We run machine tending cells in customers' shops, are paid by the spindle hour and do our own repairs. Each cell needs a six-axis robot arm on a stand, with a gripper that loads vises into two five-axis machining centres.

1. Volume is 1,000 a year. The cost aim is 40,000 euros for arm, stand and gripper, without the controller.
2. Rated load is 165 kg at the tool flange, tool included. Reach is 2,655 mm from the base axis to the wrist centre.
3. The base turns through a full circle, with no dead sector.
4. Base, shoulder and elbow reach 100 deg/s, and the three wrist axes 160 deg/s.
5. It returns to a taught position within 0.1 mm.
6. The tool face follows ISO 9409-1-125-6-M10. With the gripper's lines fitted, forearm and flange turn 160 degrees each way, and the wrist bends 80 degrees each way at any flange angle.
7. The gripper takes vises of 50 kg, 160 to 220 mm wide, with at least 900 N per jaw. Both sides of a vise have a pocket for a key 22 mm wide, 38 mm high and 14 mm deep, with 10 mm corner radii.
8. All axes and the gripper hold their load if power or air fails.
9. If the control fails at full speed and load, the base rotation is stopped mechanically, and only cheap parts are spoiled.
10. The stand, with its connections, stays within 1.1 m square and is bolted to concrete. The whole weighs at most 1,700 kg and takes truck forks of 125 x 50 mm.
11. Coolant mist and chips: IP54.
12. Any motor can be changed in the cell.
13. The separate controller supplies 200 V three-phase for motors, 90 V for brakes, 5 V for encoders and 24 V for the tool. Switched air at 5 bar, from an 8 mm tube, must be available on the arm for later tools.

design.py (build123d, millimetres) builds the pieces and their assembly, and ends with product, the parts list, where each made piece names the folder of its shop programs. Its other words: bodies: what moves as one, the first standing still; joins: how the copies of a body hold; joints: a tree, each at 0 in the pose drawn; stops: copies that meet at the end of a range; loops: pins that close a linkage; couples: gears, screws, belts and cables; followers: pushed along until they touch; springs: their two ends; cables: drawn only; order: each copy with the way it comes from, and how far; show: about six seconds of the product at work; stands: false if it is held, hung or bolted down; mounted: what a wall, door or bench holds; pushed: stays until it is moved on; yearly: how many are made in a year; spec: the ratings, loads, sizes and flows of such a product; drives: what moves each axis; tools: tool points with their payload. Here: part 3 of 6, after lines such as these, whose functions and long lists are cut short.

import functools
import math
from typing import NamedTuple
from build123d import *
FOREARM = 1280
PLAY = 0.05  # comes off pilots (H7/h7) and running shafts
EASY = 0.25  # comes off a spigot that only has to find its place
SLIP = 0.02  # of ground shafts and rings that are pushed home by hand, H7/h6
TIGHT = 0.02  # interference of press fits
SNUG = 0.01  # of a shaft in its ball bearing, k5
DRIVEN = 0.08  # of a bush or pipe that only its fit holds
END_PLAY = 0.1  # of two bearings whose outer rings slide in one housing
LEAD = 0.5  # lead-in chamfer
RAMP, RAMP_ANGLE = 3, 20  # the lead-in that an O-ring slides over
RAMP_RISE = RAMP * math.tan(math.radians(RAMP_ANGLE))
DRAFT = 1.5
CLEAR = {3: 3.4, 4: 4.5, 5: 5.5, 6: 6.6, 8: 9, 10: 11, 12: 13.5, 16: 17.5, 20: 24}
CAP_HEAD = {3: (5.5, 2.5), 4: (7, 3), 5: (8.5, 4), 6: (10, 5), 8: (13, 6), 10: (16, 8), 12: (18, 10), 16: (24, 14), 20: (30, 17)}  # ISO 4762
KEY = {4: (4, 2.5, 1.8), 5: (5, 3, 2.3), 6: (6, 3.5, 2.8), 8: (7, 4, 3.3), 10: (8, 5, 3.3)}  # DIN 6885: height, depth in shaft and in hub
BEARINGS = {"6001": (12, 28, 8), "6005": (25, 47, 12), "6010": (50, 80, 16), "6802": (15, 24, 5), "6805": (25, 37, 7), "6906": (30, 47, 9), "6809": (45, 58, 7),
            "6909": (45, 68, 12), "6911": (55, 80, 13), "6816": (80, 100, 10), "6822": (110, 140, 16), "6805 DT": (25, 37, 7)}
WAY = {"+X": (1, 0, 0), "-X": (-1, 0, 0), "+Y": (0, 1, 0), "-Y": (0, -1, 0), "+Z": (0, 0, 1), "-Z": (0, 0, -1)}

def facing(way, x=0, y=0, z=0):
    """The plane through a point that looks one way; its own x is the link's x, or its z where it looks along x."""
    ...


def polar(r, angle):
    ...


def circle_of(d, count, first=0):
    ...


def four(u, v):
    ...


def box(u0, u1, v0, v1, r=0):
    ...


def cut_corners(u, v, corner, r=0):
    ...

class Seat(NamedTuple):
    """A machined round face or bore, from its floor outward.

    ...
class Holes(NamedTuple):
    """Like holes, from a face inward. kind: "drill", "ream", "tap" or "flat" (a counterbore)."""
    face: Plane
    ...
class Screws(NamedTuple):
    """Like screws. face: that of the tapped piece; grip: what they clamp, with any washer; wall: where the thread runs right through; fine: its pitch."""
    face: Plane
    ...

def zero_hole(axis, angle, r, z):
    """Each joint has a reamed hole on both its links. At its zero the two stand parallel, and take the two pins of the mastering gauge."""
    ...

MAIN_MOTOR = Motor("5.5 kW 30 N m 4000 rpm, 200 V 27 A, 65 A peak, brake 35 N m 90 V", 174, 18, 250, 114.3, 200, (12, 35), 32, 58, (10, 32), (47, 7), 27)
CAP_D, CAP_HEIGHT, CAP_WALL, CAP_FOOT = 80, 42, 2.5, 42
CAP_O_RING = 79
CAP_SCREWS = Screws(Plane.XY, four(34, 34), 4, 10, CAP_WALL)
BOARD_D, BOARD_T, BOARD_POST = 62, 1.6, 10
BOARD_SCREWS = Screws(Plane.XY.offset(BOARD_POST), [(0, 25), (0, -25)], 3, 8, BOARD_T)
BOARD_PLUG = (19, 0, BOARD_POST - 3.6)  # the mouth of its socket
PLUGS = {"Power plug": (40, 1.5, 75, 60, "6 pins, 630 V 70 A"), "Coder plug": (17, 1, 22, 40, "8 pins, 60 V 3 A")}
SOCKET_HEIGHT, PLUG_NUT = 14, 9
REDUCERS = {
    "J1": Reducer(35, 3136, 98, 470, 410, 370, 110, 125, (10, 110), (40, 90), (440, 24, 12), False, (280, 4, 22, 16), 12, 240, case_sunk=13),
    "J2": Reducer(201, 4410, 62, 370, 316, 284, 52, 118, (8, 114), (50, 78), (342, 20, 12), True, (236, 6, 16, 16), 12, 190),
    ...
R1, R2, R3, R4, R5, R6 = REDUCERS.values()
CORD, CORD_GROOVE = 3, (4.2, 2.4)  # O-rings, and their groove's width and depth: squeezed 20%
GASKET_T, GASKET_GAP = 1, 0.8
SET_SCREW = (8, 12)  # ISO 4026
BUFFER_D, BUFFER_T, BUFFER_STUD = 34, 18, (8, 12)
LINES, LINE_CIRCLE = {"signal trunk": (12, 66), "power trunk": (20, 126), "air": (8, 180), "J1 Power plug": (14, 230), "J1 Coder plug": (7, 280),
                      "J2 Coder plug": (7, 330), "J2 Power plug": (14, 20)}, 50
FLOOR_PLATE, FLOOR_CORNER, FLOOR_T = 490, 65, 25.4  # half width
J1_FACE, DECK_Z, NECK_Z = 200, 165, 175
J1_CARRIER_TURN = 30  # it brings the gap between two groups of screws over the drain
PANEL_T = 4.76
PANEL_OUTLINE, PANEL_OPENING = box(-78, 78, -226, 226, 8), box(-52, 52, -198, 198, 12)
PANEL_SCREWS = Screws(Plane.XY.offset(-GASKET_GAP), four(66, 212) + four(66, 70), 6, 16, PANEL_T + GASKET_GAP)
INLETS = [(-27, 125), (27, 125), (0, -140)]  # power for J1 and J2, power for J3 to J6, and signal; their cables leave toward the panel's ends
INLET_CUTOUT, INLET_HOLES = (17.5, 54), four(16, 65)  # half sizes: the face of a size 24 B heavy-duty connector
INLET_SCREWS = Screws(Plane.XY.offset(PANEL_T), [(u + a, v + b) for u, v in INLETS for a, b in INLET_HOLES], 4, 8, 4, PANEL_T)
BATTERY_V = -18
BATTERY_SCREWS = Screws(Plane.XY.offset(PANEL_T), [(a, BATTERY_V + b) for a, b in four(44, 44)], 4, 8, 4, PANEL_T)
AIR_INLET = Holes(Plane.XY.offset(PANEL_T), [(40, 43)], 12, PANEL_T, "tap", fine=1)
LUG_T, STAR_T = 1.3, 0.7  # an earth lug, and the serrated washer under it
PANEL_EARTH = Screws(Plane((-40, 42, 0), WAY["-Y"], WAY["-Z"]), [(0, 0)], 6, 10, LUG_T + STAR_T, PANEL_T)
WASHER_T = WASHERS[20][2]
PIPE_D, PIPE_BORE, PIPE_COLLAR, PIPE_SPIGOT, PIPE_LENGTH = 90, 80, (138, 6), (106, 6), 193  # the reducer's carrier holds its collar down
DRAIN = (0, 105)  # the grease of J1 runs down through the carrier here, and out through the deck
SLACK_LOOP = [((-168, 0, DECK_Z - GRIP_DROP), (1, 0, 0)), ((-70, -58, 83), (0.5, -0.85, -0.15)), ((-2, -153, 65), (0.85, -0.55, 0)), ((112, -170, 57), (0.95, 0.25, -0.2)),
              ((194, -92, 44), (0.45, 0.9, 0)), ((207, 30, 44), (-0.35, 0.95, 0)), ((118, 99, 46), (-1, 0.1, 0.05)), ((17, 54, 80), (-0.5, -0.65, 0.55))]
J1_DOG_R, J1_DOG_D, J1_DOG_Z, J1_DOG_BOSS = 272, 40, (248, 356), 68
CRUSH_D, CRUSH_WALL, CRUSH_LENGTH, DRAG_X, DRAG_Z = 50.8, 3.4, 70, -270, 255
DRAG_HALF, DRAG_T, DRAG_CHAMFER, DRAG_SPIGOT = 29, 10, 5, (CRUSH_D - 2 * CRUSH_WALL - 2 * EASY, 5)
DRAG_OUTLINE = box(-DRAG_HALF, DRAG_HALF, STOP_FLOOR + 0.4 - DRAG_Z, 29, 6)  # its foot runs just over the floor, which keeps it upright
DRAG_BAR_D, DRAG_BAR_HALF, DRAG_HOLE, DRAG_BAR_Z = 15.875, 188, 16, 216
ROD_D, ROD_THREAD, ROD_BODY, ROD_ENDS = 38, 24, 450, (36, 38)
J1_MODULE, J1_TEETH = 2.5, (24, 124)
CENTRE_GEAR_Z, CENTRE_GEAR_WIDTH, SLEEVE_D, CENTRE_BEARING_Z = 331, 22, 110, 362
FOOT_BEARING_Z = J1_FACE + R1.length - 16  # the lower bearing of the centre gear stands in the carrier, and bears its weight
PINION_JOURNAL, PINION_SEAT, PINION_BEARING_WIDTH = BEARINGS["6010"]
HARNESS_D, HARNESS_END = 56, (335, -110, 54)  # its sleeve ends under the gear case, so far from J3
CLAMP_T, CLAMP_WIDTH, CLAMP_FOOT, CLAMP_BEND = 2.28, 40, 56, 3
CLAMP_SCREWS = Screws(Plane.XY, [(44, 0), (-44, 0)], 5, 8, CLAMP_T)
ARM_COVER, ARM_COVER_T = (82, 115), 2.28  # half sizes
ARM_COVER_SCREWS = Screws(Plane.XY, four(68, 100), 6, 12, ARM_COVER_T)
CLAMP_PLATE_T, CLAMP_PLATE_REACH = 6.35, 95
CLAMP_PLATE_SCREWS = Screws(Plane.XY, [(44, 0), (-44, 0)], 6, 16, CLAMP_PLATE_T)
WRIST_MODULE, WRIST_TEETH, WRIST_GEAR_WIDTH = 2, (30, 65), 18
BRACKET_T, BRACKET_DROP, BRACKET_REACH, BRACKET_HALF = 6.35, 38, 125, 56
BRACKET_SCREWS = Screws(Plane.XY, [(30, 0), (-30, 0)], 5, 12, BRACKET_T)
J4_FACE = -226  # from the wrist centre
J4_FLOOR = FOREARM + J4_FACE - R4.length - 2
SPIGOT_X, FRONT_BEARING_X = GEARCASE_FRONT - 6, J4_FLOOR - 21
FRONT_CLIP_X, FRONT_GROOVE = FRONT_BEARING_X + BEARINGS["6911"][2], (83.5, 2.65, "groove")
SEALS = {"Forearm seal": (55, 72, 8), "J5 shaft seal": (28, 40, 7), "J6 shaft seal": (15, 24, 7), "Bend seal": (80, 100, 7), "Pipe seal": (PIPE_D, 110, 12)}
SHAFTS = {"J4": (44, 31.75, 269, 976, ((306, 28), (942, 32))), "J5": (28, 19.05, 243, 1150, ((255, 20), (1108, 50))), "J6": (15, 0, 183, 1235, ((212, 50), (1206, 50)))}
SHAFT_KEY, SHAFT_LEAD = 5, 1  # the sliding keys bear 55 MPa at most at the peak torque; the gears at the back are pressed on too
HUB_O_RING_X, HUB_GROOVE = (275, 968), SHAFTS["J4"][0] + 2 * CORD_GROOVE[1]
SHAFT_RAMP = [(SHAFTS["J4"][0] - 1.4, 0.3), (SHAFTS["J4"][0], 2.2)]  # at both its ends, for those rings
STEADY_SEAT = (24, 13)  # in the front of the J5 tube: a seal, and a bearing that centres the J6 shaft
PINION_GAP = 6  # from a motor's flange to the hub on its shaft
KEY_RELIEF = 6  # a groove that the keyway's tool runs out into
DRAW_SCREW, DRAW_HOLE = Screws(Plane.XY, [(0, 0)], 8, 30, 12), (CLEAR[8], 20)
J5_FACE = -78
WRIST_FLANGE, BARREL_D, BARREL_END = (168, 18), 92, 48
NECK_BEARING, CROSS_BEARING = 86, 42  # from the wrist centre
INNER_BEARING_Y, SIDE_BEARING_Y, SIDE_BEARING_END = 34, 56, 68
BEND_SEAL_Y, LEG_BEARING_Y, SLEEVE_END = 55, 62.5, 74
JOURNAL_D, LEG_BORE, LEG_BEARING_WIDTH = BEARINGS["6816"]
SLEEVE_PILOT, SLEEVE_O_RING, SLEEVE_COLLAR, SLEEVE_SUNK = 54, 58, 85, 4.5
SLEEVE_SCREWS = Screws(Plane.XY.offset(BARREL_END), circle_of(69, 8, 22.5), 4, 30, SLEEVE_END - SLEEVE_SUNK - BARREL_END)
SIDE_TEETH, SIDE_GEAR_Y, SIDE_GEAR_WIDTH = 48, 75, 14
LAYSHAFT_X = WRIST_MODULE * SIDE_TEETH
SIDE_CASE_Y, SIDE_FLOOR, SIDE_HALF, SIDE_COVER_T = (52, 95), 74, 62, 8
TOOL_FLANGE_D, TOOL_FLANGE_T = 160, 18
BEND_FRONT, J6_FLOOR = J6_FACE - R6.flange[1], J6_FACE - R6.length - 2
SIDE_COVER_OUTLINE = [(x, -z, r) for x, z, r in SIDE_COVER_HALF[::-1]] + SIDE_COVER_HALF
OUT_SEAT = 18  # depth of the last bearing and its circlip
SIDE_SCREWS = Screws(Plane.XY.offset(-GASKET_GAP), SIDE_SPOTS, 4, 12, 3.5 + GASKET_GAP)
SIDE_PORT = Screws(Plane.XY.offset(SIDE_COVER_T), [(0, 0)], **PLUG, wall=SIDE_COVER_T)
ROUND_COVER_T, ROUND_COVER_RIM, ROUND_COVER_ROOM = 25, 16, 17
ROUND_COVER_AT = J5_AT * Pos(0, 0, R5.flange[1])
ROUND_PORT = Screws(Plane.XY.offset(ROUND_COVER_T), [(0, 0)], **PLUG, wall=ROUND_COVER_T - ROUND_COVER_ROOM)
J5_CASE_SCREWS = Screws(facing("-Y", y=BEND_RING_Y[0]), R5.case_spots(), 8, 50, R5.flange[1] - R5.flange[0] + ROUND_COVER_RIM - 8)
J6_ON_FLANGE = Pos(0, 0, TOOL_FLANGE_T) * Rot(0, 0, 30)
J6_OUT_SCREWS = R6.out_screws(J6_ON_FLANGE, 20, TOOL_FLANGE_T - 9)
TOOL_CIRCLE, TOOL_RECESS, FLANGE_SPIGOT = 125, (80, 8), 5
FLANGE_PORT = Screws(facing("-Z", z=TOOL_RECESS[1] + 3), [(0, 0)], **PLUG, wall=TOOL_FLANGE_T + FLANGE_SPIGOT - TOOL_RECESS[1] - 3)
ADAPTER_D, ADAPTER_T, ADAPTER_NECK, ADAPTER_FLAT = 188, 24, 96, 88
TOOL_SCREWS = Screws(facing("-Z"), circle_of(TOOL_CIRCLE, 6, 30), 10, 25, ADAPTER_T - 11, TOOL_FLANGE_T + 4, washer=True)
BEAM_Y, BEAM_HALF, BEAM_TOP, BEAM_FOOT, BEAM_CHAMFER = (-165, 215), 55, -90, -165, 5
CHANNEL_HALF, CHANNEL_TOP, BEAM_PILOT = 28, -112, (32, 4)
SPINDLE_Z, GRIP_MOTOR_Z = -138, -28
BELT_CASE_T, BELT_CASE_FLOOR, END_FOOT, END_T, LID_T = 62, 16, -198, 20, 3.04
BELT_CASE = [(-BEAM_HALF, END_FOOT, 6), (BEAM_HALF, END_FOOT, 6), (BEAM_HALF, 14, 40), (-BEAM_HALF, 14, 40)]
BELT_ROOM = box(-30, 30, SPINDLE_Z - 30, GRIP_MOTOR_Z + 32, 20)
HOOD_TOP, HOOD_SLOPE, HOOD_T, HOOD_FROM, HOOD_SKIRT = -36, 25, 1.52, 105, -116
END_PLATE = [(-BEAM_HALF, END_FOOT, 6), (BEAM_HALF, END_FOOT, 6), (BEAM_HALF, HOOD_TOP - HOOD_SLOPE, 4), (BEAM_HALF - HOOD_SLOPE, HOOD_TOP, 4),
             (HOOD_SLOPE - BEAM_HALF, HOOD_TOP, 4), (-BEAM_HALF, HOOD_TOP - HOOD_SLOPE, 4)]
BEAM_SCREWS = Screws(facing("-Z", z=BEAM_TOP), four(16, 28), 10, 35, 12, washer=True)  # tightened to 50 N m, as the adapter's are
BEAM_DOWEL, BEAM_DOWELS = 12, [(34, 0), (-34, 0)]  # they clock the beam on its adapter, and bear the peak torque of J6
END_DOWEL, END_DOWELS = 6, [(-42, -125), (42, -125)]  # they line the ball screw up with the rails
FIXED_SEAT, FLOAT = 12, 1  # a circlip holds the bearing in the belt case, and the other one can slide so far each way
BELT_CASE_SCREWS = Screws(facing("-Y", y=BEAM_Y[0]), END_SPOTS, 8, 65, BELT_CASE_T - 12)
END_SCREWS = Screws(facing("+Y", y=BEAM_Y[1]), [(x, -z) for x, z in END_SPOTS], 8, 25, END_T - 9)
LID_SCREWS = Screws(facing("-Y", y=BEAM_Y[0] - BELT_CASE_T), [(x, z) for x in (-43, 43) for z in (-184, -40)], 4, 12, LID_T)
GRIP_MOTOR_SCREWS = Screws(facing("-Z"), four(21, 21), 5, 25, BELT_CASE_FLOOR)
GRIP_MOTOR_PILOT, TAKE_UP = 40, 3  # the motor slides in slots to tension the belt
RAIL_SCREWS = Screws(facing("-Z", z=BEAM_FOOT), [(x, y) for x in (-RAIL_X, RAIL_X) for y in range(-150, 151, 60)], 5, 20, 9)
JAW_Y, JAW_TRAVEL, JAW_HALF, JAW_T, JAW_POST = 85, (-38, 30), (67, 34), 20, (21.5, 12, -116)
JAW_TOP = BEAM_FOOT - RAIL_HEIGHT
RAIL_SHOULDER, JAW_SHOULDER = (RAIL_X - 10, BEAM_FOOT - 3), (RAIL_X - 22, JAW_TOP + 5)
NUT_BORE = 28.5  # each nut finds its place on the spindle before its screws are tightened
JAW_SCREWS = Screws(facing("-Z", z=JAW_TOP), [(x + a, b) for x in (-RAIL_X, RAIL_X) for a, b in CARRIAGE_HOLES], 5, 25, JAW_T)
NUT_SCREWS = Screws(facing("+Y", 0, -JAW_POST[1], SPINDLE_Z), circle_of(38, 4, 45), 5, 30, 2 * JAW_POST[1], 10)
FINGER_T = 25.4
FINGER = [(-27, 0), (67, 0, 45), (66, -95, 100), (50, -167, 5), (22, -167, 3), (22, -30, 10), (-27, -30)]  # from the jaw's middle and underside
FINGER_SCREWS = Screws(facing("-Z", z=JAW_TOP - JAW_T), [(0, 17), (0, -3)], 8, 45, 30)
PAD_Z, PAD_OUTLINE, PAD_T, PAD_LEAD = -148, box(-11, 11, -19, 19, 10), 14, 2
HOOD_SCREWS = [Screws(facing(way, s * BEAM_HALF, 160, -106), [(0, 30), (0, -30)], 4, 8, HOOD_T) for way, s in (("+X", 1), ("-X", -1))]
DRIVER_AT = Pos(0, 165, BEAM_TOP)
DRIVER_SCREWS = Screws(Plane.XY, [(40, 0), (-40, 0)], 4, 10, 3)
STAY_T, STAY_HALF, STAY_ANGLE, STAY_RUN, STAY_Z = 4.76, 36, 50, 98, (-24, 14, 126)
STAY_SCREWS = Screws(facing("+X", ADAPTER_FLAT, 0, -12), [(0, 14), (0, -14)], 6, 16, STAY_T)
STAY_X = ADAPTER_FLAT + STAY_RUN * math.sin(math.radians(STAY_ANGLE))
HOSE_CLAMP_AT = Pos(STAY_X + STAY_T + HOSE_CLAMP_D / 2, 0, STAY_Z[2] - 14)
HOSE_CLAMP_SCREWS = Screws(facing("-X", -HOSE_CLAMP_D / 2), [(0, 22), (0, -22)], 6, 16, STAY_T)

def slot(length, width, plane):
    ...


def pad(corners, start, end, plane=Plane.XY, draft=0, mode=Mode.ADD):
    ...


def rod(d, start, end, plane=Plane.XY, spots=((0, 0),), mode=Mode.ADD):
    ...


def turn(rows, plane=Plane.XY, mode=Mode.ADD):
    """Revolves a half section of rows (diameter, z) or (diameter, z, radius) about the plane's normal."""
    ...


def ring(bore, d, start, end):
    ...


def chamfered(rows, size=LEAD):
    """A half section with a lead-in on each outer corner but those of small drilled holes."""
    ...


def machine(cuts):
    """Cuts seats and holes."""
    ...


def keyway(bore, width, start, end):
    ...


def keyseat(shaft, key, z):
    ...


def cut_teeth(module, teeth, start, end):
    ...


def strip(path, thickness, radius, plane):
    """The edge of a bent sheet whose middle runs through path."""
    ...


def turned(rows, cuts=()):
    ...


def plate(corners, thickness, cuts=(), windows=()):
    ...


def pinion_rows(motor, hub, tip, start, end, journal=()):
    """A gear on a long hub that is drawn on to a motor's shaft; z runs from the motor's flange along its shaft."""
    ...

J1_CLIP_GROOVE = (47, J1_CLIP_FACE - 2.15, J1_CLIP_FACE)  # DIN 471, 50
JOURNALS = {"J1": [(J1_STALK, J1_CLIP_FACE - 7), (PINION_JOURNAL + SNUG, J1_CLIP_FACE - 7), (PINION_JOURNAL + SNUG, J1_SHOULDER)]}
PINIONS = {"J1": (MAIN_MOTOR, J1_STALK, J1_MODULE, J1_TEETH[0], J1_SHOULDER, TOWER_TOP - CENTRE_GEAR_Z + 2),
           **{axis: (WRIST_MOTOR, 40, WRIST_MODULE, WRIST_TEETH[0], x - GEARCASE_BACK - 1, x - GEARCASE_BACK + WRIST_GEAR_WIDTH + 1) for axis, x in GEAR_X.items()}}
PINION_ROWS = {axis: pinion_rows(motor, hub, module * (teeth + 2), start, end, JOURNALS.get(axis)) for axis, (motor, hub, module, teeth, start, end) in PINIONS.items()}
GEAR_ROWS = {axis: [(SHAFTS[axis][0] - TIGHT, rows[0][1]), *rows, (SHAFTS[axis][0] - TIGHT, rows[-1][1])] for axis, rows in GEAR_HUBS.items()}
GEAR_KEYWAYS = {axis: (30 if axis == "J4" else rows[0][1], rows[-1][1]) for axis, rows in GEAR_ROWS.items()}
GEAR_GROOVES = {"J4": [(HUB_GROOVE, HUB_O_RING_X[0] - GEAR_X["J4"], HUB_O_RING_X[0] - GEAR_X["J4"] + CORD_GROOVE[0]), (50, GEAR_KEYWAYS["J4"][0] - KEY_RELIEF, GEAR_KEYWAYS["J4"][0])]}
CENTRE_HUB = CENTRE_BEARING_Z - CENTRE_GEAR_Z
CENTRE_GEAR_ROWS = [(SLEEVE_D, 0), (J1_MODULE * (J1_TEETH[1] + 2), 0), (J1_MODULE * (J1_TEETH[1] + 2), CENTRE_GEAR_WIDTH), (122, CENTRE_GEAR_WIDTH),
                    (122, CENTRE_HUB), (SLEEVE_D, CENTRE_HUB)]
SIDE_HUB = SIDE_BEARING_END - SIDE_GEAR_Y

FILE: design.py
SIDE_GEAR_ROWS = [(20, SIDE_HUB), (31, SIDE_HUB), (31, 0), (WRIST_MODULE * (SIDE_TEETH + 2), 0), (WRIST_MODULE * (SIDE_TEETH + 2), SIDE_GEAR_WIDTH), (20, SIDE_GEAR_WIDTH)]
PIPE_ROWS = [(PIPE_BORE, -PIPE_SPIGOT[1]), (PIPE_SPIGOT[0] - 0.2, -PIPE_SPIGOT[1]), (PIPE_SPIGOT[0] - 0.2, 0), (PIPE_COLLAR[0] + DRIVEN, 0), (PIPE_COLLAR[0] + DRIVEN, PIPE_COLLAR[1]),
             (PIPE_D, PIPE_COLLAR[1]), (PIPE_D, PIPE_LENGTH), (PIPE_BORE, PIPE_LENGTH)]
SPACERS = {"Neck spacer": ring(45.2, 52, 0, -J4_FACE - NECK_BEARING - 24), "Cross spacer": ring(45.2, 52, 0, -J5_FACE - CROSS_BEARING - 24),
           "Side spacer": ring(25.2, 31, 0, SIDE_BEARING_Y - INNER_BEARING_Y - 12)}
PULLER_HOLES = Holes(Plane.XY.offset(SIDE_GEAR_WIDTH), circle_of(60, 2, 90), 6, SIDE_GEAR_WIDTH, "tap")
SIDE_KEY, SLEEVE_KEY = (6, 18), (8, 25)
STEMS = {"J5": (30, 44, (8, 36)), "J6": (20, 38, (6, 32))}  # diameter, length and key of the stems that the input gears are drawn tight on to
# the leg's bearing passes over the seal's track without touching it
BEARING_SLEEVE_ROWS = [(47 + SLIP, INNER_BEARING_Y + 0.2), (SLEEVE_PILOT - SLIP, INNER_BEARING_Y + 0.2), (SLEEVE_PILOT - SLIP, BARREL_END), (JOURNAL_D - 3, BARREL_END),
                       (JOURNAL_D - PLAY, BARREL_END + 4), (JOURNAL_D - PLAY, LEG_BEARING_Y - 0.5), (JOURNAL_D + SNUG, LEG_BEARING_Y - 0.5),
                       (JOURNAL_D + SNUG, LEG_BEARING_Y + LEG_BEARING_WIDTH), (SLEEVE_COLLAR, LEG_BEARING_Y + LEG_BEARING_WIDTH), (SLEEVE_COLLAR, SLEEVE_END),
                       (42, SLEEVE_END), (42, SIDE_BEARING_END + END_PLAY), (47 + SLIP, SIDE_BEARING_END + END_PLAY)]
BEARING_SLEEVE_CUTS = [SLEEVE_SCREWS.sunk(SLEEVE_SUNK, 8), SLEEVE_SCREWS.passed()]
J1_DOG_ROWS = ring(0, J1_DOG_D + DRIVEN, *J1_DOG_Z)
DRAG_CUTS = [Holes(Plane.XY, [(0, DRAG_BAR_Z - DRAG_Z)], DRAG_HOLE + 0.5, DRAG_T)]


def key_middle(motor):
    return PINION_GAP + 1 + motor.key[1] / 2


def keyed_length(motor):
    return PINION_GAP, PINION_GAP + motor.key[1] + 2


def key_relief(motor):
    """Diameter, start and end of the groove behind a blind keyway."""
    end = keyed_length(motor)[1]
    return motor.shaft + 2 * KEY[motor.key[0]][2] + 1.4, end, end + KEY_RELIEF


def make_pinion(axis):
    motor, _, module, teeth, start, end = PINIONS[axis]
    with BuildPart() as pinion:
        turn(chamfered(PINION_ROWS[axis]))
        turn(ring(0, *key_relief(motor)), mode=Mode.SUBTRACT)
        if axis in JOURNALS:
            turn(ring(J1_CLIP_GROOVE[0], PINION_SEAT, *J1_CLIP_GROOVE[1:]), mode=Mode.SUBTRACT)
        keyway(motor.shaft, motor.key[0], *keyed_length(motor))
        cut_teeth(module, teeth, start, end)
    return pinion.part


def make_shaft_gear(axis):
    with BuildPart() as gear:
        turn(chamfered(GEAR_ROWS[axis]))
        for groove in GEAR_GROOVES.get(axis, ()):
            turn(ring(0, *groove), mode=Mode.SUBTRACT)
        keyway(SHAFTS[axis][0], SHAFT_KEY, *GEAR_KEYWAYS[axis])
        cut_teeth(WRIST_MODULE, WRIST_TEETH[1], 0, WRIST_GEAR_WIDTH)
    return gear.part


def make_centre_gear():
    with BuildPart() as gear:
        turn(chamfered(CENTRE_GEAR_ROWS))
        keyway(SLEEVE_D, SLEEVE_KEY[0], 0, CENTRE_HUB)
        cut_teeth(J1_MODULE, J1_TEETH[1], 0, CENTRE_GEAR_WIDTH)
    return gear.part


def make_side_gear():
    with BuildPart() as gear:
        turn(chamfered(SIDE_GEAR_ROWS))
        keyway(20, SIDE_KEY[0], SIDE_HUB, SIDE_GEAR_WIDTH)
        machine([PULLER_HOLES])
        cut_teeth(WRIST_MODULE, SIDE_TEETH, 0, SIDE_GEAR_WIDTH)
    return gear.part


def shaft_rows(axis):
    d, bore, back, front, _ = SHAFTS[axis]
    length, (seat, depth) = front - back, STEADY_SEAT
    mouth = [(seat + 2 * LEAD, length), (seat - TIGHT, length - LEAD), (seat - TIGHT, length - depth), (seat - 0.5, length - depth),
             (bore, length - depth - 1.3)] if axis == "J5" else [(bore, length)]
    end = [(d - 2 * SHAFT_LEAD, 0), *(SHAFT_RAMP if axis == "J4" else [(d, SHAFT_LEAD)])]
    return [(bore, 0), *end, *[(across, length - z) for across, z in end[::-1]], *mouth]


def make_drive_shaft(axis):
    d, _, back, _, keys = SHAFTS[axis]
    with BuildPart() as shaft:
        turn(shaft_rows(axis))
        for x, length in keys:
            keyseat(d, (SHAFT_KEY, length), x - back)
    return shaft.part


def make_bearing_sleeve():
    return turned(BEARING_SLEEVE_ROWS, BEARING_SLEEVE_CUTS)


def make_j1_dog():
    return turned(J1_DOG_ROWS)


def make_drag_block():
    with BuildPart() as block:
        pad(DRAG_OUTLINE, -DRAG_T, 0)
        chamfer(block.edges().group_by(Axis.Z)[0], DRAG_CHAMFER)
        rod(DRAG_SPIGOT[0], 0, DRAG_SPIGOT[1])
        machine(DRAG_CUTS)
    return block.part


def make_crush_tube():
    return make_ring(CRUSH_D - 2 * CRUSH_WALL, CRUSH_D, CRUSH_LENGTH)


def make_drag_bar():
    return turned(ring(0, DRAG_BAR_D, 0, 2 * DRAG_BAR_HALF))


def make_cable_pipe():
    return turned(PIPE_ROWS)


def make_spacer(name):
    return turned(SPACERS[name])


# ================================================================ covers, flange and sheet pieces
ROUND_COVER_ROWS = [(0, ROUND_COVER_ROOM), (152, ROUND_COVER_ROOM), (152, 13), (R5.pilot, 13), (R5.pilot, RAMP), (R5.pilot + 2 * RAMP_RISE, 0), (R5.d, 0),
                    (R5.d, ROUND_COVER_RIM), (R5.pilot - 2, ROUND_COVER_RIM), (R5.pilot - 14, ROUND_COVER_T), (0, ROUND_COVER_T)]
ROUND_COVER_CUTS = [J5_CASE_SCREWS.seen_from(ROUND_COVER_AT).sunk(8, 14), J5_CASE_SCREWS.seen_from(ROUND_COVER_AT).passed()._replace(depth=ROUND_COVER_RIM - 8),
                    ROUND_PORT.tapped()]
SIDE_COVER_CUTS = [SIDE_SCREWS.sunk(SIDE_COVER_T + GASKET_GAP - SIDE_SCREWS.grip, 12.7), SIDE_SCREWS.passed(), SIDE_PORT.tapped()]
SIDE_COVER_CHAMFER = 3
SIDE_OPENING = box(-48, LAYSHAFT_X + 48, -44, 44, 40)
TOOL_FLANGE_ROWS = [(0, TOOL_RECESS[1]), TOOL_RECESS, (TOOL_RECESS[0], 0), (TOOL_FLANGE_D, 0), (TOOL_FLANGE_D, TOOL_FLANGE_T), (R6.bore - PLAY, TOOL_FLANGE_T),
                    (R6.bore - PLAY, TOOL_FLANGE_T + FLANGE_SPIGOT), (0, TOOL_FLANGE_T + FLANGE_SPIGOT)]
TOOL_FLANGE_CUTS = [J6_OUT_SCREWS.sunk(9), J6_OUT_SCREWS.passed(), TOOL_SCREWS._replace(wall=TOOL_FLANGE_T).tapped(),
                    Holes(facing("-Z"), [(TOOL_CIRCLE / 2, 0)], 10, 11, "ream", False), R6.dowel_hole(J6_ON_FLANGE), FLANGE_PORT.sunk(3, 18), FLANGE_PORT.tapped()]
FLANGE_ZERO = zero_hole(Plane.XY, 0, TOOL_FLANGE_D / 2, TOOL_FLANGE_T / 2)


def make_round_cover():
    return turned(ROUND_COVER_ROWS, ROUND_COVER_CUTS)


def make_side_cover():
    with BuildPart() as cover:
        pad(SIDE_COVER_OUTLINE, 0, SIDE_COVER_T)
        chamfer(cover.edges().group_by(Axis.Z)[-1], SIDE_COVER_CHAMFER)
        machine(SIDE_COVER_CUTS)
    return cover.part


def make_side_gasket():
    return plate(SIDE_COVER_OUTLINE, GASKET_T, [SIDE_SCREWS.passed()], [SIDE_OPENING])


def make_tool_flange():
    return turned(TOOL_FLANGE_ROWS, [*TOOL_FLANGE_CUTS, FLANGE_ZERO])


def cap_rows(wall):
    return [(0, 0), (CAP_D - 2 * wall, 0), (CAP_D - 5 - 2 * wall, CAP_HEIGHT - wall, 7 - wall), (0, CAP_HEIGHT - wall)]


def make_coder_cap():
    with BuildPart() as cap:
        pad(box(-CAP_FOOT, CAP_FOOT, -CAP_FOOT, CAP_FOOT, 8), 0, CAP_WALL, draft=DRAFT)
        turn(cap_rows(0))
        turn(cap_rows(CAP_WALL), mode=Mode.SUBTRACT)
        machine([CAP_SCREWS.passed()])
    return cap.part


def make_coder_board():  # it reads a magnet in the end of the rotor
    with BuildPart() as board:
        rod(BOARD_D, 0, BOARD_T)
        rod(3.2, 0, BOARD_T, spots=BOARD_SCREWS.spots, mode=Mode.SUBTRACT)
    return board.part


PANEL_TAPS = [INLET_SCREWS.tapped(), BATTERY_SCREWS.tapped(), AIR_INLET, PANEL_EARTH.tapped()]


def make_connector_panel():
    a, b = INLET_CUTOUT
    windows = [box(u - a, u + a, v - b, v + b, 2) for u, v in INLETS] + [box(-38, 38, BATTERY_V - 38, BATTERY_V + 38, 8)]
    return plate(PANEL_OUTLINE, PANEL_T, [PANEL_SCREWS.passed(), *PANEL_TAPS], windows)


def make_panel_gasket():
    return plate(PANEL_OUTLINE, GASKET_T, [PANEL_SCREWS.passed()], [PANEL_OPENING])


CLAMP_SIDE, CLAMP_TOP = HARNESS_D / 2 + 4, HARNESS_D - 2 + CLAMP_T / 2  # it squeezes the harness, which is packed with rubber there, by 2
CLAMP_PATH = [(-CLAMP_FOOT, CLAMP_T / 2), (-CLAMP_SIDE, CLAMP_T / 2), (-CLAMP_SIDE, CLAMP_TOP), (CLAMP_SIDE, CLAMP_TOP),
              (CLAMP_SIDE, CLAMP_T / 2), (CLAMP_FOOT, CLAMP_T / 2)]
CLAMP_ON_PLATE = Pos(0, CLAMP_PLATE_REACH, CLAMP_PLATE_T)
CLAMP_PLATE_TAPS = [CLAMP_SCREWS._replace(wall=CLAMP_PLATE_T).moved(CLAMP_ON_PLATE).tapped()]
STAY_BEND, BRACKET_BEND = 6, 8

BRACKET_PATH = [(-14, BRACKET_T / 2), (BRACKET_DROP, BRACKET_T / 2), (BRACKET_DROP, BRACKET_REACH)]
CLAMP_ON_BRACKET = facing("+Y", 0, BRACKET_DROP + BRACKET_T / 2, BRACKET_REACH - 24).location
BRACKET_TAPS = [CLAMP_SCREWS._replace(wall=BRACKET_T).moved(CLAMP_ON_BRACKET).tapped()]


def make_harness_clamp():
    with BuildPart() as clamp:
        extrude(strip(CLAMP_PATH, CLAMP_T, CLAMP_BEND, Plane.XZ), CLAMP_WIDTH / 2, both=True)
        machine([CLAMP_SCREWS.passed()])
    return clamp.part


def make_arm_cover():
    return plate(box(-ARM_COVER[0], ARM_COVER[0], -ARM_COVER[1], ARM_COVER[1], 14), ARM_COVER_T, [ARM_COVER_SCREWS.passed()])


def make_clamp_plate():
    return plate(box(-CLAMP_FOOT, CLAMP_FOOT, -14, CLAMP_PLATE_REACH + CLAMP_WIDTH / 2, 6), CLAMP_PLATE_T, [CLAMP_PLATE_SCREWS.passed(), *CLAMP_PLATE_TAPS])


def make_elbow_bracket():
    with BuildPart() as bracket:
        extrude(strip(BRACKET_PATH, BRACKET_T, BRACKET_BEND, Plane.YZ), BRACKET_HALF, both=True)
        machine([BRACKET_SCREWS.passed(), *BRACKET_TAPS])
    return bracket.part


# ================================================================ gripper
ADAPTER_ROWS = [(0, 6), (TOOL_RECESS[0] - PLAY, 6), (TOOL_RECESS[0] - PLAY, 0), (ADAPTER_D, 0), (ADAPTER_D, -ADAPTER_T), (ADAPTER_NECK, -ADAPTER_T),
                (ADAPTER_NECK, BEAM_TOP), (BEAM_PILOT[0] - EASY, BEAM_TOP), (BEAM_PILOT[0] - EASY, BEAM_TOP - BEAM_PILOT[1]), (0, BEAM_TOP - BEAM_PILOT[1])]
ADAPTER_CUTS = [TOOL_SCREWS.sunk(ADAPTER_T - TOOL_SCREWS.clamped(), 22), Holes(Plane.XY, TOOL_SCREWS.spots, CLEAR[10], TOOL_SCREWS.clamped()), BEAM_SCREWS.tapped(),
                Holes(Plane.XY, [(TOOL_CIRCLE / 2, 0)], 10, 10, "ream", False), Holes(BEAM_SCREWS.face, BEAM_DOWELS, BEAM_DOWEL, BEAM_DOWEL, "ream", False), STAY_SCREWS.tapped()]
BEAM_SIDE = [(CHANNEL_HALF, CHANNEL_TOP), (CHANNEL_HALF, RAIL_SHOULDER[1]), RAIL_SHOULDER, (RAIL_SHOULDER[0], BEAM_FOOT), (BEAM_HALF, BEAM_FOOT),
             (BEAM_HALF, BEAM_TOP - BEAM_CHAMFER), (BEAM_HALF - BEAM_CHAMFER, BEAM_TOP)]
BEAM_SECTION = BEAM_SIDE + [(-x, z) for x, z in BEAM_SIDE[::-1]]
BEAM_CUTS = [Seat(facing("+Z", z=BEAM_TOP - 5), BEAM_PILOT[0], 5, "fit"), BEAM_SCREWS.sunk(BEAM_TOP - CHANNEL_TOP - BEAM_SCREWS.clamped(), 22),
             Holes(facing("+Z", z=BEAM_TOP), BEAM_SCREWS.spots, CLEAR[10], BEAM_SCREWS.clamped()), Holes(BELT_CASE_SCREWS.face, END_DOWELS, END_DOWEL, END_DOWEL, "ream", False),
             Holes(END_SCREWS.face, [(x, -z) for x, z in END_DOWELS], END_DOWEL, END_DOWEL, "ream", False),
             Holes(facing("+Z", z=BEAM_TOP), BEAM_DOWELS, BEAM_DOWEL, BEAM_DOWEL + 1, "ream", False),
             RAIL_SCREWS.tapped(), DRIVER_SCREWS.moved(DRIVER_AT).tapped(), BELT_CASE_SCREWS.tapped(), END_SCREWS.tapped(), *[side.tapped() for side in HOOD_SCREWS]]
BELT_CASE_AT, END_PLATE_AT = facing("-Y", y=BEAM_Y[0]).location, facing("-Y", y=BEAM_Y[1] + END_T).location
MOTOR_SLOTS = [(d + TAKE_UP, d, Plane((u, GRIP_MOTOR_Z + v, BELT_CASE_FLOOR), WAY["+Y"], WAY["-Z"]))
               for d, spots in ((GRIP_MOTOR_PILOT + 0.2, [(0, 0)]), (CLEAR[5], GRIP_MOTOR_SCREWS.spots)) for u, v in spots]
BELT_CASE_CUTS = [Seat(facing("-Z", 0, SPINDLE_Z, FIXED_SEAT), 28 - TIGHT, FIXED_SEAT, "fit"), Seat(facing("-Z", 0, SPINDLE_Z, BELT_CASE_FLOOR), 24, BELT_CASE_FLOOR - FIXED_SEAT),
                  Seat(facing("-Z", 0, SPINDLE_Z, FIXED_SEAT - 8), 29.4, 1.3, "groove"),  # DIN 472, 28
                  Holes(facing("-Z"), [(x, -z) for x, z in END_DOWELS], END_DOWEL, END_DOWEL + 1, "ream", False),
                  BELT_CASE_SCREWS.seen_from(BELT_CASE_AT).sunk(12), BELT_CASE_SCREWS.seen_from(BELT_CASE_AT).passed(), LID_SCREWS.seen_from(BELT_CASE_AT).tapped()]
END_PLATE_CUTS = [Seat(facing("+Z", 0, SPINDLE_Z, END_T - 8 - 2 * FLOAT), 28 + SLIP, 8 + 2 * FLOAT, "fit"), Seat(facing("+Z", 0, SPINDLE_Z, END_T - 10 - 2 * FLOAT), 24, 2),
                  Holes(Plane.XY.offset(END_T), END_DOWELS, END_DOWEL, END_DOWEL + 1, "ream", False),
                  END_SCREWS.seen_from(END_PLATE_AT).sunk(9), END_SCREWS.seen_from(END_PLATE_AT).passed()]
JAW_EDGES = {1: JAW_SHOULDER[0], -1: JAW_SHOULDER[0] - 0.5}  # the second carriage stands clear
JAW_SECTION = [(side * x, z) for side, edge in JAW_EDGES.items() for x, z in [
    (JAW_HALF[0], JAW_TOP - JAW_T), (JAW_HALF[0], JAW_TOP), (edge, JAW_TOP), (edge, JAW_SHOULDER[1]), (JAW_POST[0], JAW_SHOULDER[1]), (JAW_POST[0], JAW_POST[2])][::side]]
JAW_CUTS = [Seat(NUT_SCREWS.face, NUT_BORE, 2 * JAW_POST[1], "fit"), NUT_SCREWS.passed(), JAW_SCREWS.passed(), FINGER_SCREWS.tapped()]
FINGER_AT = Plane.YZ.offset(-FINGER_T / 2).location * Pos(0, JAW_TOP - JAW_T)
PAD_SCREWS = Screws(facing("-X", FINGER[4][0], PAD_Z, FINGER_T / 2), [(0, 9), (0, -9)], 6, 20, PAD_T - 7)
FINGER_CUTS = [Holes(facing("+Y", z=FINGER_T / 2), [(-v, 0) for _, v in FINGER_SCREWS.spots], CLEAR[8], FINGER_SCREWS.grip), PAD_SCREWS.tapped()]
PAD_CUTS = [PAD_SCREWS._replace(face=Plane.XY).sunk(PAD_T - PAD_SCREWS.grip), PAD_SCREWS._replace(face=Plane.XY).passed()]
HOOD_BEND = 2
HOOD_SIDE = [(BEAM_HALF + HOOD_T / 2, HOOD_SKIRT), (BEAM_HALF + HOOD_T / 2, HOOD_TOP - HOOD_SLOPE), (BEAM_HALF + HOOD_T / 2 - HOOD_SLOPE, HOOD_TOP)]
HOOD_PATH = [(-x, z) for x, z in HOOD_SIDE] + HOOD_SIDE[::-1]
STAY_PATH = [(ADAPTER_FLAT + STAY_T / 2, STAY_Z[0]), (ADAPTER_FLAT + STAY_T / 2, STAY_Z[1]),
             (STAY_X + STAY_T / 2, STAY_Z[1] + STAY_RUN * math.cos(math.radians(STAY_ANGLE))), (STAY_X + STAY_T / 2, STAY_Z[2])]
STAY_HOLES = [STAY_SCREWS.passed(), HOSE_CLAMP_SCREWS.moved(HOSE_CLAMP_AT).passed()]


def make_adapter():
    with BuildPart() as adapter:
        turn(chamfered(ADAPTER_ROWS))
        pad(box(ADAPTER_FLAT, ADAPTER_D, -ADAPTER_D, ADAPTER_D), -ADAPTER_T, 0, mode=Mode.SUBTRACT)
        machine(ADAPTER_CUTS)
    return adapter.part


def make_gripper_beam():
    with BuildPart() as beam:
        pad(BEAM_SECTION, -BEAM_Y[1], -BEAM_Y[0], Plane.XZ)
        machine(BEAM_CUTS)
    return beam.part


def make_belt_case():
    with BuildPart() as case:
        pad(BELT_CASE, 0, BELT_CASE_T)
        pad(BELT_ROOM, BELT_CASE_FLOOR, BELT_CASE_T, mode=Mode.SUBTRACT)
        for sizes in MOTOR_SLOTS:
            extrude(slot(*sizes), BELT_CASE_FLOOR, mode=Mode.SUBTRACT)
        machine(BELT_CASE_CUTS)
    return case.part


def make_belt_lid():
    return plate(BELT_CASE, LID_T, [LID_SCREWS._replace(face=Plane.XY).passed()])


def make_end_plate():
    return plate(END_PLATE, END_T, END_PLATE_CUTS)


def make_jaw():
    with BuildPart() as jaw:
        pad(JAW_SECTION, -JAW_HALF[1], JAW_HALF[1], Plane.XZ)
        for side in (-1, 1):
            pad(box(-JAW_HALF[0], JAW_HALF[0], side * JAW_POST[1], side * JAW_HALF[1]), JAW_SHOULDER[1], JAW_POST[2], mode=Mode.SUBTRACT)
        machine(JAW_CUTS)
    return jaw.part


def make_finger():
    return plate(FINGER, FINGER_T, FINGER_CUTS)


def make_finger_pad():
    with BuildPart() as piece:
        pad(PAD_OUTLINE, 0, PAD_T)
        chamfer(piece.edges().group_by(Axis.Z)[-1], PAD_LEAD)
        machine(PAD_CUTS)
    return piece.part


def make_gripper_hood():
    with BuildPart() as hood:
        extrude(strip(HOOD_PATH, HOOD_T, HOOD_BEND, Plane.XZ.offset(-BEAM_Y[1])), BEAM_Y[1] - HOOD_FROM, dir=(0, -1, 0))
        machine([side.passed() for side in HOOD_SCREWS])
    return hood.part


def make_hose_stay():
    with BuildPart() as stay:
        extrude(strip(STAY_PATH, STAY_T, STAY_BEND, Plane.XZ), STAY_HALF, both=True)
        machine(STAY_HOLES)
    return stay.part


# ================================================================ standard parts
def hexagon(across_flats):
    return circle_of(across_flats / math.cos(math.pi / 6), 6)


@functools.cache
def make_screw(d, length):
    head, socket = CAP_HEAD[d]
    with BuildPart() as screw:
        turn([(0, -length), (d - 1.2, -length), (d, 0.6 - length), (d, 0), (head, 0), (head, 0.9 * d), (0.88 * head, d), (0, d)])
        pad(hexagon(socket), 0.45 * d, d, mode=Mode.SUBTRACT)
    return screw.part


def make_hexagon_bolt(length):
    with BuildPart() as bolt:
        pad(hexagon(30), 0, 12.5)
        turn([(0, 0), (36, 0), (36, 10.2), (29, 12.5), (0, 12.5)], mode=Mode.INTERSECT)
        turn([(0, -length), (18.8, -length), (20, 0.6 - length), (20, 0), (0, 0)])
    return bolt.part


def make_floor_anchor():
    with BuildPart() as anchor:
        turn(chamfered([(0, -FLOOR_T), (20, -FLOOR_T), (20, 0), (37, 0), (37, WASHER_T), (20, WASHER_T), (20, 30), (0, 30)]))
        pad(hexagon(30), WASHER_T, WASHER_T + 18)
    return anchor.part


def make_rod_nut():
    with BuildPart() as nut:
        pad(hexagon(36), 0, 21.5)
        rod(ROD_THREAD, 0, 21.5, mode=Mode.SUBTRACT)
    return nut.part


def make_ring(bore, d, length):
    with BuildPart() as piece:
        turn(ring(bore, d, 0, length))
    return piece.part


def make_dowel(d):
    return turned(ring(0, d, 0, 2 * d))


def make_key(width, length):
    with BuildPart() as key:
        extrude(slot(length, width, Plane.XY), KEY[width][0])
    return key.part


def make_screw_plug(d, length, collar, socket):
    with BuildPart() as plug:
        turn(chamfered([(0, -length), (d, -length), (d, 0), (collar, 0), (collar, 3), (0, 3)]))
        pad(hexagon(socket), 3 - socket, 3, mode=Mode.SUBTRACT)
    return plug.part


def make_set_screw():
    d, length = SET_SCREW
    with BuildPart() as screw:
        turn(chamfered(ring(0, d, -length, 0)))
        pad(hexagon(d / 2), -d / 2, 0, mode=Mode.SUBTRACT)
    return screw.part


def make_circlip(bore, d, thickness, lugs):
    eyes = [(-lugs / 2, 4), (-lugs / 2, -4)]
    with BuildPart() as clip:
        turn(ring(bore, d, 0, thickness))
        rod(3.8, 0, thickness, spots=eyes)
        rod(2, 0, thickness, spots=eyes, mode=Mode.SUBTRACT)
        pad(box(-d, 0, -2, 2), 0, thickness, mode=Mode.SUBTRACT)
    return clip.part


def make_o_ring(d):
    with BuildPart() as o_ring:
        Torus(d / 2, CORD / 2)
    return o_ring.part


def make_lip_seal(shaft, d, width):
    lip = (d - shaft) / 4
    with BuildPart() as seal:
        turn([(shaft + lip, 0), (d, 0), (d, width), (d - lip, width), (d - lip, width / 4), (shaft + 2 * lip, width / 4), (shaft + lip, 0.9 * width), (shaft, 0.8 * width),
              (shaft, 0.7 * width)])
    return seal.part


def ball_track(name):
    bore, d, width = BEARINGS[name]
    return bore, d, width, (d - bore) / 2, min(0.13 * (d - bore), 0.3 * width)


def make_inner_ring(name):
    bore, _, width, section, ball = ball_track(name)
    land, groove = bore + 0.6 * section, bore + 0.4 * section
    with BuildPart() as inner:
        turn([(bore, 0), (land, 0), (land, width / 2 - ball - 0.03), (groove, width / 2 - ball / 2 - 0.03), (groove, width / 2 + ball / 2 + 0.03),
              (land, width / 2 + ball + 0.03), (land, width), (bore, width)])
    return inner.part


def make_outer_ring(name):
    """With the balls as one ring."""
    bore, d, width, section, ball = ball_track(name)
    land, groove, rim = bore + 0.6 * section + PLAY, bore + 0.4 * section + PLAY, d - 0.6 * section
    with BuildPart() as outer:
        turn([(rim, 0), (d, 0), (d, width), (rim, width), (rim, width / 2 + ball), (land, width / 2 + ball), (groove, width / 2 + ball / 2),
              (groove, width / 2 - ball / 2), (land, width / 2 - ball), (rim, width / 2 - ball)])
    return outer.part


# ================================================================ servo motors
def o_ring_groove(d, z=0):
    turn(ring(d - CORD_GROOVE[0], d + CORD_GROOVE[0], z, z + CORD_GROOVE[1]), mode=Mode.SUBTRACT)


def motor_taps(motor):
    return [screws.moved(Pos(0, 0, motor.length)).tapped() for screws in (CAP_SCREWS, BOARD_SCREWS)]


def motor_sockets(motor):
    return {name: Holes(facing("+X", motor.square / 2 + SOCKET_HEIGHT, 0, motor.length - back), [(0, 0)], d, 10, fine=pitch)
            for name, (d, pitch, back, *_) in PLUGS.items()}


def shaft_tap(z, way):
    return DRAW_SCREW.moved(facing(way, z=z).location).tapped()


def make_motor_housing(motor):
    half, back, seat = motor.square / 2, motor.length, 2 * motor.shaft + 8
    corner = 1 - math.tan(math.pi / 8)
    with BuildPart() as housing:
        pad(cut_corners(half - 1, half - 1, half * corner, 4), back - 95, back)
        chamfer(housing.edges().group_by(Axis.Z)[-1], 3)
        pad(cut_corners(half - 3, half - 3, (half - 2) * corner, 4), motor.flange, back - 95)
        pad(cut_corners(half, half, 8), 0, motor.flange)
        turn(chamfered(ring(0, motor.pilot - PLAY, -4, 2)))
        for socket in motor_sockets(motor).values():
            foot = max(16, socket.d / 2 + 4)
            pad(box(-foot, foot, -foot, foot, 3), -SOCKET_HEIGHT - 4, -socket.depth, socket.face)
            rod(socket.d, -socket.depth, 0, socket.face)
        rod(6, back, back + BOARD_POST, spots=BOARD_SCREWS.spots)
        turn([(0, -4), (motor.shaft + 1, -4), (motor.shaft + 1, 8), (seat, 8), (seat, 24), (motor.square - 22, 24), (motor.square - 22, back - 20), (seat, back - 20),
              (seat, back - 4), (20, back - 4), (20, back), (0, back)], mode=Mode.SUBTRACT)
        rod(motor.seal[0], -4, motor.seal[1] - 4, mode=Mode.SUBTRACT)
        o_ring_groove(motor.pilot + 10)
        o_ring_groove(CAP_O_RING, back - CORD_GROOVE[1])
        rod(5, back - 3, back, spots=[BOARD_PLUG[:2]], mode=Mode.SUBTRACT)  # the coder's lead comes out here
        machine([motor.screws(Location()).passed(), *motor_taps(motor)])
    return housing.part


def make_stator(motor):
    d, bore, end = motor.square - 22, round(0.55 * motor.square), motor.length - 66
    with BuildPart() as stator:
        turn([(bore + 4, 28, 4), (d - 10, 28, 4), (d - 10, 42), (d, 42), (d, end - 14), (d - 10, end - 14), (d - 10, end, 4), (bore + 4, end, 4), (bore + 4, end - 14),
              (bore, end - 14), (bore, 42), (bore + 4, 42)])
    return stator.part


def make_brake(motor):
    d, back = motor.square - 34, motor.length - 20
    return turned([(motor.shaft + 10, back - 38), (d, back - 38), (d, back - 32), (d - 14, back - 32), (d - 14, back - 26), (d, back - 26), (d, back), (motor.shaft + 10, back)])


def make_rotor(motor):
    d, core, back = motor.shaft - 0.02, round(0.55 * motor.square) - 2, motor.length
    with BuildPart() as rotor:
        turn([(0, -motor.shaft_length), (d - 2, -motor.shaft_length), (d, 1 - motor.shaft_length), (d, 24.05), (d + 8, 24.05), (d + 8, 42), (core, 42), (core, back - 80),
              (d + 8, back - 80), (d + 8, back - 20.05), (d, back - 20.05), (d, back - 5), (10, back - 5), (10, back + 7), (0, back + 7)])
        keyseat(motor.shaft, motor.key, -key_middle(motor))
        machine([shaft_tap(-motor.shaft_length, "-Z")])
    return rotor.part


def make_plug(d, length):
    return turned([(d, -PLUG_NUT), (d + 6, -PLUG_NUT), (d + 6, 8), (d + 2, 8), (d + 2, length - PLUG_NUT), (0, length - PLUG_NUT), (0, 0), (d, 0)])


# ================================================================ reducers
PILOT_SEAL = 6  # from the flange to the O-ring on the input side


def reducer_stack(unit):
    """Where the first main bearing, the two discs and the second bearing begin, and where that ends."""
    return [round(share * unit.length) for share in (0.33, 0.47, 0.59, 0.71, 0.85)]


def waist(unit):
    return round(0.84 * unit.carrier)


def case_holes(unit):
    d, depth = unit.case_ring[2], unit.flange[1] - unit.flange[0]
    return Holes(Plane.XY.offset(unit.flange[1]), unit.case_spots(), *((d, depth, "tap") if unit.case_tapped else (CLEAR[d], depth)))


def carrier_holes(unit):
    if unit.sunk:
        screws = unit.through_screws(Location(), unit.length)
        return [screws.sunk(unit.sunk), screws.passed()]
    return [Holes(facing("-Z"), unit.out_spots(), unit.out_ring[3], 1.8 * unit.out_ring[3], "tap")]


def make_reducer_case(unit):
    (start, end), (near, far), stack = unit.case, unit.flange, reducer_stack(unit)
    pilot, bore = unit.pilot - PLAY, unit.carrier + 1
    sunk = [Holes(facing("-Z", z=near), unit.case_spots(), CAP_HEAD[unit.case_ring[2]][0] + 2, unit.case_sunk, "flat", False)] if unit.case_sunk else []
    return turned([(bore + 7, start), (pilot, start), (pilot, near), (unit.d, near), (unit.d, far), (pilot, far), (pilot, end), (bore, end), (bore, stack[3]),
                   (bore - 4, stack[3]), (bore - 4, stack[1]), (bore, stack[1]), (bore, start + 6), (bore + 7, start + 6)],
                  [case_holes(unit), *sunk, Seat(Plane.XY.offset(far + PILOT_SEAL - CORD_GROOVE[0] / 2), unit.d, CORD_GROOVE[0], inner=unit.pilot - 2 * CORD_GROOVE[1])])


def make_reducer_carrier(unit):
    stack, d, hold = reducer_stack(unit), unit.carrier - PLAY, round(0.93 * unit.carrier)
    relief = [(unit.bore, 2), (unit.bore + 8, 2), (unit.bore + 8, 0)] if unit in (R4, R5) else [(unit.bore, 0)]
    with BuildPart() as carrier:
        turn(chamfered([*relief, (d, 0), (d, stack[0] - PLAY), (waist(unit), stack[0] - PLAY), (waist(unit), stack[3] + stack[1] - stack[0] + PLAY),
                        (hold, stack[3] + stack[1] - stack[0] + PLAY), (hold, unit.length), (unit.bore, unit.length)]))
        o_ring_groove(unit.o_ring)
        rod(unit.dowel - 0.01, 0, unit.dowel, spots=[(-unit.out_ring[0] / 2, 0)], mode=Mode.SUBTRACT)
        machine(carrier_holes(unit))
        if unit is R1:
            machine([Seat(Plane.XY.offset(FOOT_BEARING_Z - J1_FACE), 140 + SLIP, 16, "fit"), Seat(Plane.XY.offset(FOOT_BEARING_Z - J1_FACE - 2), 132, 2),
                     Holes(Plane.XY.offset(unit.length), [polar(DRAIN[1], 90 - J1_CARRIER_TURN)], 14, unit.length)])
    return carrier.part


def make_main_bearing(unit):
    stack = reducer_stack(unit)
    return make_ring(waist(unit) + PLAY, unit.carrier + 1, stack[1] - stack[0])


def make_cycloid_disc(unit):
    stack, lobes, throw = reducer_stack(unit), 39, unit.carrier / 250
    mean = (unit.carrier - 4) / 2 - 2 * throw
    with BuildPart() as disc:
        pad([(u + throw, v) for k in range(2 * lobes) for u, v in [polar(mean + throw * (-1) ** k, 180 * k / lobes)]], 0, min(stack[2] - stack[1], stack[3] - stack[2]) - 0.5)
        rod(waist(unit), 0, unit.length, mode=Mode.SUBTRACT)
    return disc.part


def keyed(rows, hub=None, seat=None, cuts=()):
    """A bought gear with a keyway (bore, width, from, to) or a key seat (shaft, key, z); its teeth aren't drawn."""
    with BuildPart() as gear:
        turn(chamfered(rows))
        if hub:
            keyway(*hub)
        if seat:
            keyseat(*seat)
        machine(cuts)
    return gear.part


SLEEVE_KEY_Z = CENTRE_GEAR_Z + CENTRE_HUB / 2
OUT_BEARING = J6_FLOOR - OUT_SEAT - LAYSHAFT_X  # from the bevel gears' apex
STEM_START = {"J5": -J5_FACE, "J6": OUT_BEARING + 12}
STEM_END = {axis: start + STEMS[axis][1] for axis, start in STEM_START.items()}
# the bevel gears have the diameters of their tips, and end at their pitch cones
LARGE_BEVEL, SMALL_BEVEL = [(47, 24), (63.5, 32.2), (63.5, 33), (52, 36)], [(0, 13), (25, 13), (42.8, 21.9), (42.8, 22.5), (30, 22.5)]
TANDEM, TANDEM_END = (30, 37), 44  # the J6 bevel pinion runs in the J5 one on two bearings, sold as a matched pair (DT) that shares its thrust
SIDE_KEY_Y, SIDE_CLIP_Y = SIDE_GEAR_Y + 4, SIDE_GEAR_Y + SIDE_GEAR_WIDTH
SIDE_TIP_Y = SIDE_CLIP_Y + 4
J4_INPUT_END, INPUT_NOSE = J4_FLOOR + 58, 22  # the input gears of J5 and J6 reach so far past their stems


def make_j1_input():
    """Its collar stands on the lower bearing, and the centre gear's hub lies under the upper one."""
    d, collar, top = SLEEVE_D + TIGHT, FOOT_BEARING_Z + 16, CENTRE_BEARING_Z + 16
    return keyed([(PIPE_D + 4, 262), (SLEEVE_D - 2, 262), (SLEEVE_D - 2, FOOT_BEARING_Z - 2), (d, FOOT_BEARING_Z - 1), (d, collar), (120, collar), (120, CENTRE_GEAR_Z),
                  (d, CENTRE_GEAR_Z), (d, top), (PIPE_D + 4, top)], seat=(SLEEVE_D, SLEEVE_KEY, SLEEVE_KEY_Z))


@functools.cache
def make_main_input():
    motor = MAIN_MOTOR
    return keyed(pinion_rows(motor, R2.bore - 2, 0, 0, 110), (motor.shaft, motor.key[0], *keyed_length(motor)))


def make_j4_input():
    d, end, start, (_, seal, width) = SHAFTS["J4"][0], SHAFTS["J4"][3], FRONT_BEARING_X - 38, SEALS["J5 shaft seal"]
    return keyed([(d + SLIP, start), (55 + SNUG, start), (55 + SNUG, FRONT_CLIP_X), (60, FRONT_CLIP_X), (60, J4_FLOOR), (R4.bore - 2, J4_FLOOR),
                  (R4.bore - 2, J4_INPUT_END), (seal, J4_INPUT_END), (seal, J4_INPUT_END - width - 1), (34, J4_INPUT_END - width - 1), (34, end + 1), (d + SLIP, end + 1)],
                 (d, SHAFT_KEY, start, HUB_O_RING_X[1] - 8), cuts=[Seat(Plane.XY.offset(HUB_O_RING_X[1]), HUB_GROOVE, CORD_GROOVE[0], "groove")])


def make_wrist_input(axis):
    """That of J6 has a nose for its second bearing."""
    d, tail, (width, _) = STEMS[axis]
    seat, length, outside = tail + DRAW_SCREW.grip, tail + INPUT_NOSE, round(REDUCERS[axis].bore) - 3
    nose = [(outside, length - 8), (28, length - 8), (28, length - 7), (25 + SNUG, length - 7), (25 + SNUG, length)] if axis == "J6" else [(outside, length)]
    return keyed([(d - SNUG, 0), (outside, 0), *nose, (15, length), (15, seat), (9, seat), (9, tail + 1), (d - SNUG, tail + 1)], (d, width, 0, tail))


def make_j5_bevel_pinion():
    d, floor = SHAFTS["J5"][0], FOREARM - SHAFTS["J5"][3]
    return keyed([(40, 24), *LARGE_BEVEL, (52, NECK_BEARING), (45 + SNUG, NECK_BEARING), (45 + SNUG, -J4_FACE), (d + 3, -J4_FACE), (d + SLIP, -J4_FACE - 3), (d + SLIP, floor - 2),
                  (27, floor - 2), (27, TANDEM_END + 1), (34, TANDEM_END + 1), (34, TANDEM_END), (37 - SNUG, TANDEM_END), (37 - SNUG, 28), (40, 28)],
                 (d, SHAFT_KEY, floor, -J4_FACE))


def stemmed(axis, rows):
    d, tail, size = STEMS[axis]
    return keyed([*rows, (d, rows[-1][1]), (d, STEM_END[axis]), (0, STEM_END[axis])], seat=(d, size, STEM_END[axis] - tail / 2), cuts=[shaft_tap(STEM_END[axis], "+Z")])


def make_j5_bevel_gear():
    return stemmed("J5", [(0, 24), *LARGE_BEVEL, (52, CROSS_BEARING), (45 + SNUG, CROSS_BEARING), (45 + SNUG, STEM_START["J5"] - 0.5)])


def make_j6_bevel_pinion():
    d, floor, mouth = SHAFTS["J6"][0], FOREARM - SHAFTS["J6"][3], 110
    return keyed([*SMALL_BEVEL, (28, TANDEM[0]), (25 + SNUG, TANDEM[0]), (25 + SNUG, TANDEM_END + 2), (24, TANDEM_END + 3), (24, mouth), (d + 2, mouth),
                  (d + SLIP, mouth - 2), (d + SLIP, floor - 2), (0, floor - 2)], (d, SHAFT_KEY, floor, mouth))


@functools.cache
def make_side_bevel():
    """A screw in its tip draws the side gear on, so that neither bearings nor teeth bear the force."""
    d, tip = 25 + SNUG, 20 + SNUG
    with BuildPart() as bevel:
        add(keyed([*SMALL_BEVEL, (30, INNER_BEARING_Y), (d, INNER_BEARING_Y), (d, SIDE_BEARING_END - 0.5), (tip, SIDE_BEARING_END - 0.5), (tip, SIDE_TIP_Y), (0, SIDE_TIP_Y)],
                  seat=(20, SIDE_KEY, SIDE_KEY_Y), cuts=[shaft_tap(SIDE_TIP_Y, "+Z")]))
        turn(ring(19, 21, SIDE_CLIP_Y, SIDE_CLIP_Y + 1.3), mode=Mode.SUBTRACT)
    return bevel.part


def make_j6_output_bevel():
    return stemmed("J6", [*SMALL_BEVEL, (30, OUT_BEARING), (25 + SNUG, OUT_BEARING), (25 + SNUG, STEM_START["J6"] - 0.5)])


# ================================================================ bought fittings
INLET_SPLIT, INLET_HEIGHT = 30, 70  # where the hood begins and ends
INLET_PEGS = facing("+X", z=37), [(0, -36), (0, 36)]


def make_inlet():
    with BuildPart() as inlet:
        pad(box(-26, 26, -50, 50, 3), 20, 44)  # its levers hold the hood by the pegs
        pad(box(-21.2, 21.2, -51, 51), INLET_SPLIT, 45, mode=Mode.SUBTRACT)
        rod(8.2, -27, 27, *INLET_PEGS, mode=Mode.SUBTRACT)
        pad(box(-21, 21, -60, 60, 5), 4, INLET_SPLIT)
        pad(box(-21.5, 21.5, -70, 70, 4), 0, 4)
        pad(box(-17, 17, -53, 53, 2), -22, 0)
        rod(CLEAR[4], 0, 4, spots=INLET_HOLES, mode=Mode.SUBTRACT)
    return inlet.part


def make_inlet_hood():  # its cable leaves at one end
    with BuildPart() as hood:
        pad(box(-21, 21, -60, 60, 5), INLET_SPLIT, INLET_HEIGHT, draft=2)
        fillet(hood.edges().group_by(Axis.Z)[-1], 2)
        rod(8, -22.5, 22.5, *INLET_PEGS)
        pad(hexagon(30), -4, 18, facing("+Y", y=60, z=50))
    return hood.part


def make_air_inlet():
    with BuildPart() as fitting:
        pad(hexagon(16), 0, 8)
        turn(chamfered(ring(0, AIR_INLET.d, -18, 20)))
        rod(8, -18, 20, mode=Mode.SUBTRACT)
    return fitting.part


def make_earth_lug():
    return plate(box(-6, 6, -22, 6, 5), LUG_T, [Holes(Plane.XY.offset(LUG_T), [(0, 0)], CLEAR[6], LUG_T)])


def make_battery_case():
    with BuildPart() as case:
        pad(box(-37, 37, -37, 37, 9), -66, 16)
        pad(box(-50, 50, -50, 50, 6), 0, 4)
        rod(CLEAR[4], 0, 4, spots=four(44, 44), mode=Mode.SUBTRACT)
    return case.part


def make_buffer():
    d, length = BUFFER_STUD
    with BuildPart() as buffer:
        turn([(0, -length), (d, -length), (d, 0), (BUFFER_D, 0), (BUFFER_D, 3), (BUFFER_D - 3, BUFFER_T, 3), (0, BUFFER_T)])
    return buffer.part


@functools.cache
def loop_sections():
    """The planes across the lines from the grip in the base to the foot of the pipe, without twist from one to the next."""
    planes = [Plane.XY.offset(DECK_Z + 15)]
    for middle, direction in reversed(SLACK_LOOP):
        last, way = planes[0], Vector(direction).normalized()
        planes.insert(0, Plane(middle, last.x_dir - (last.z_dir + way) * last.x_dir.dot(way) / (1 + last.z_dir.dot(way)), way))
    return planes


def line_holes(plane, start, end):
    for d, angle in LINES.values():
        rod(d, start, end, plane, [polar(LINE_CIRCLE / 2, angle)], Mode.SUBTRACT)
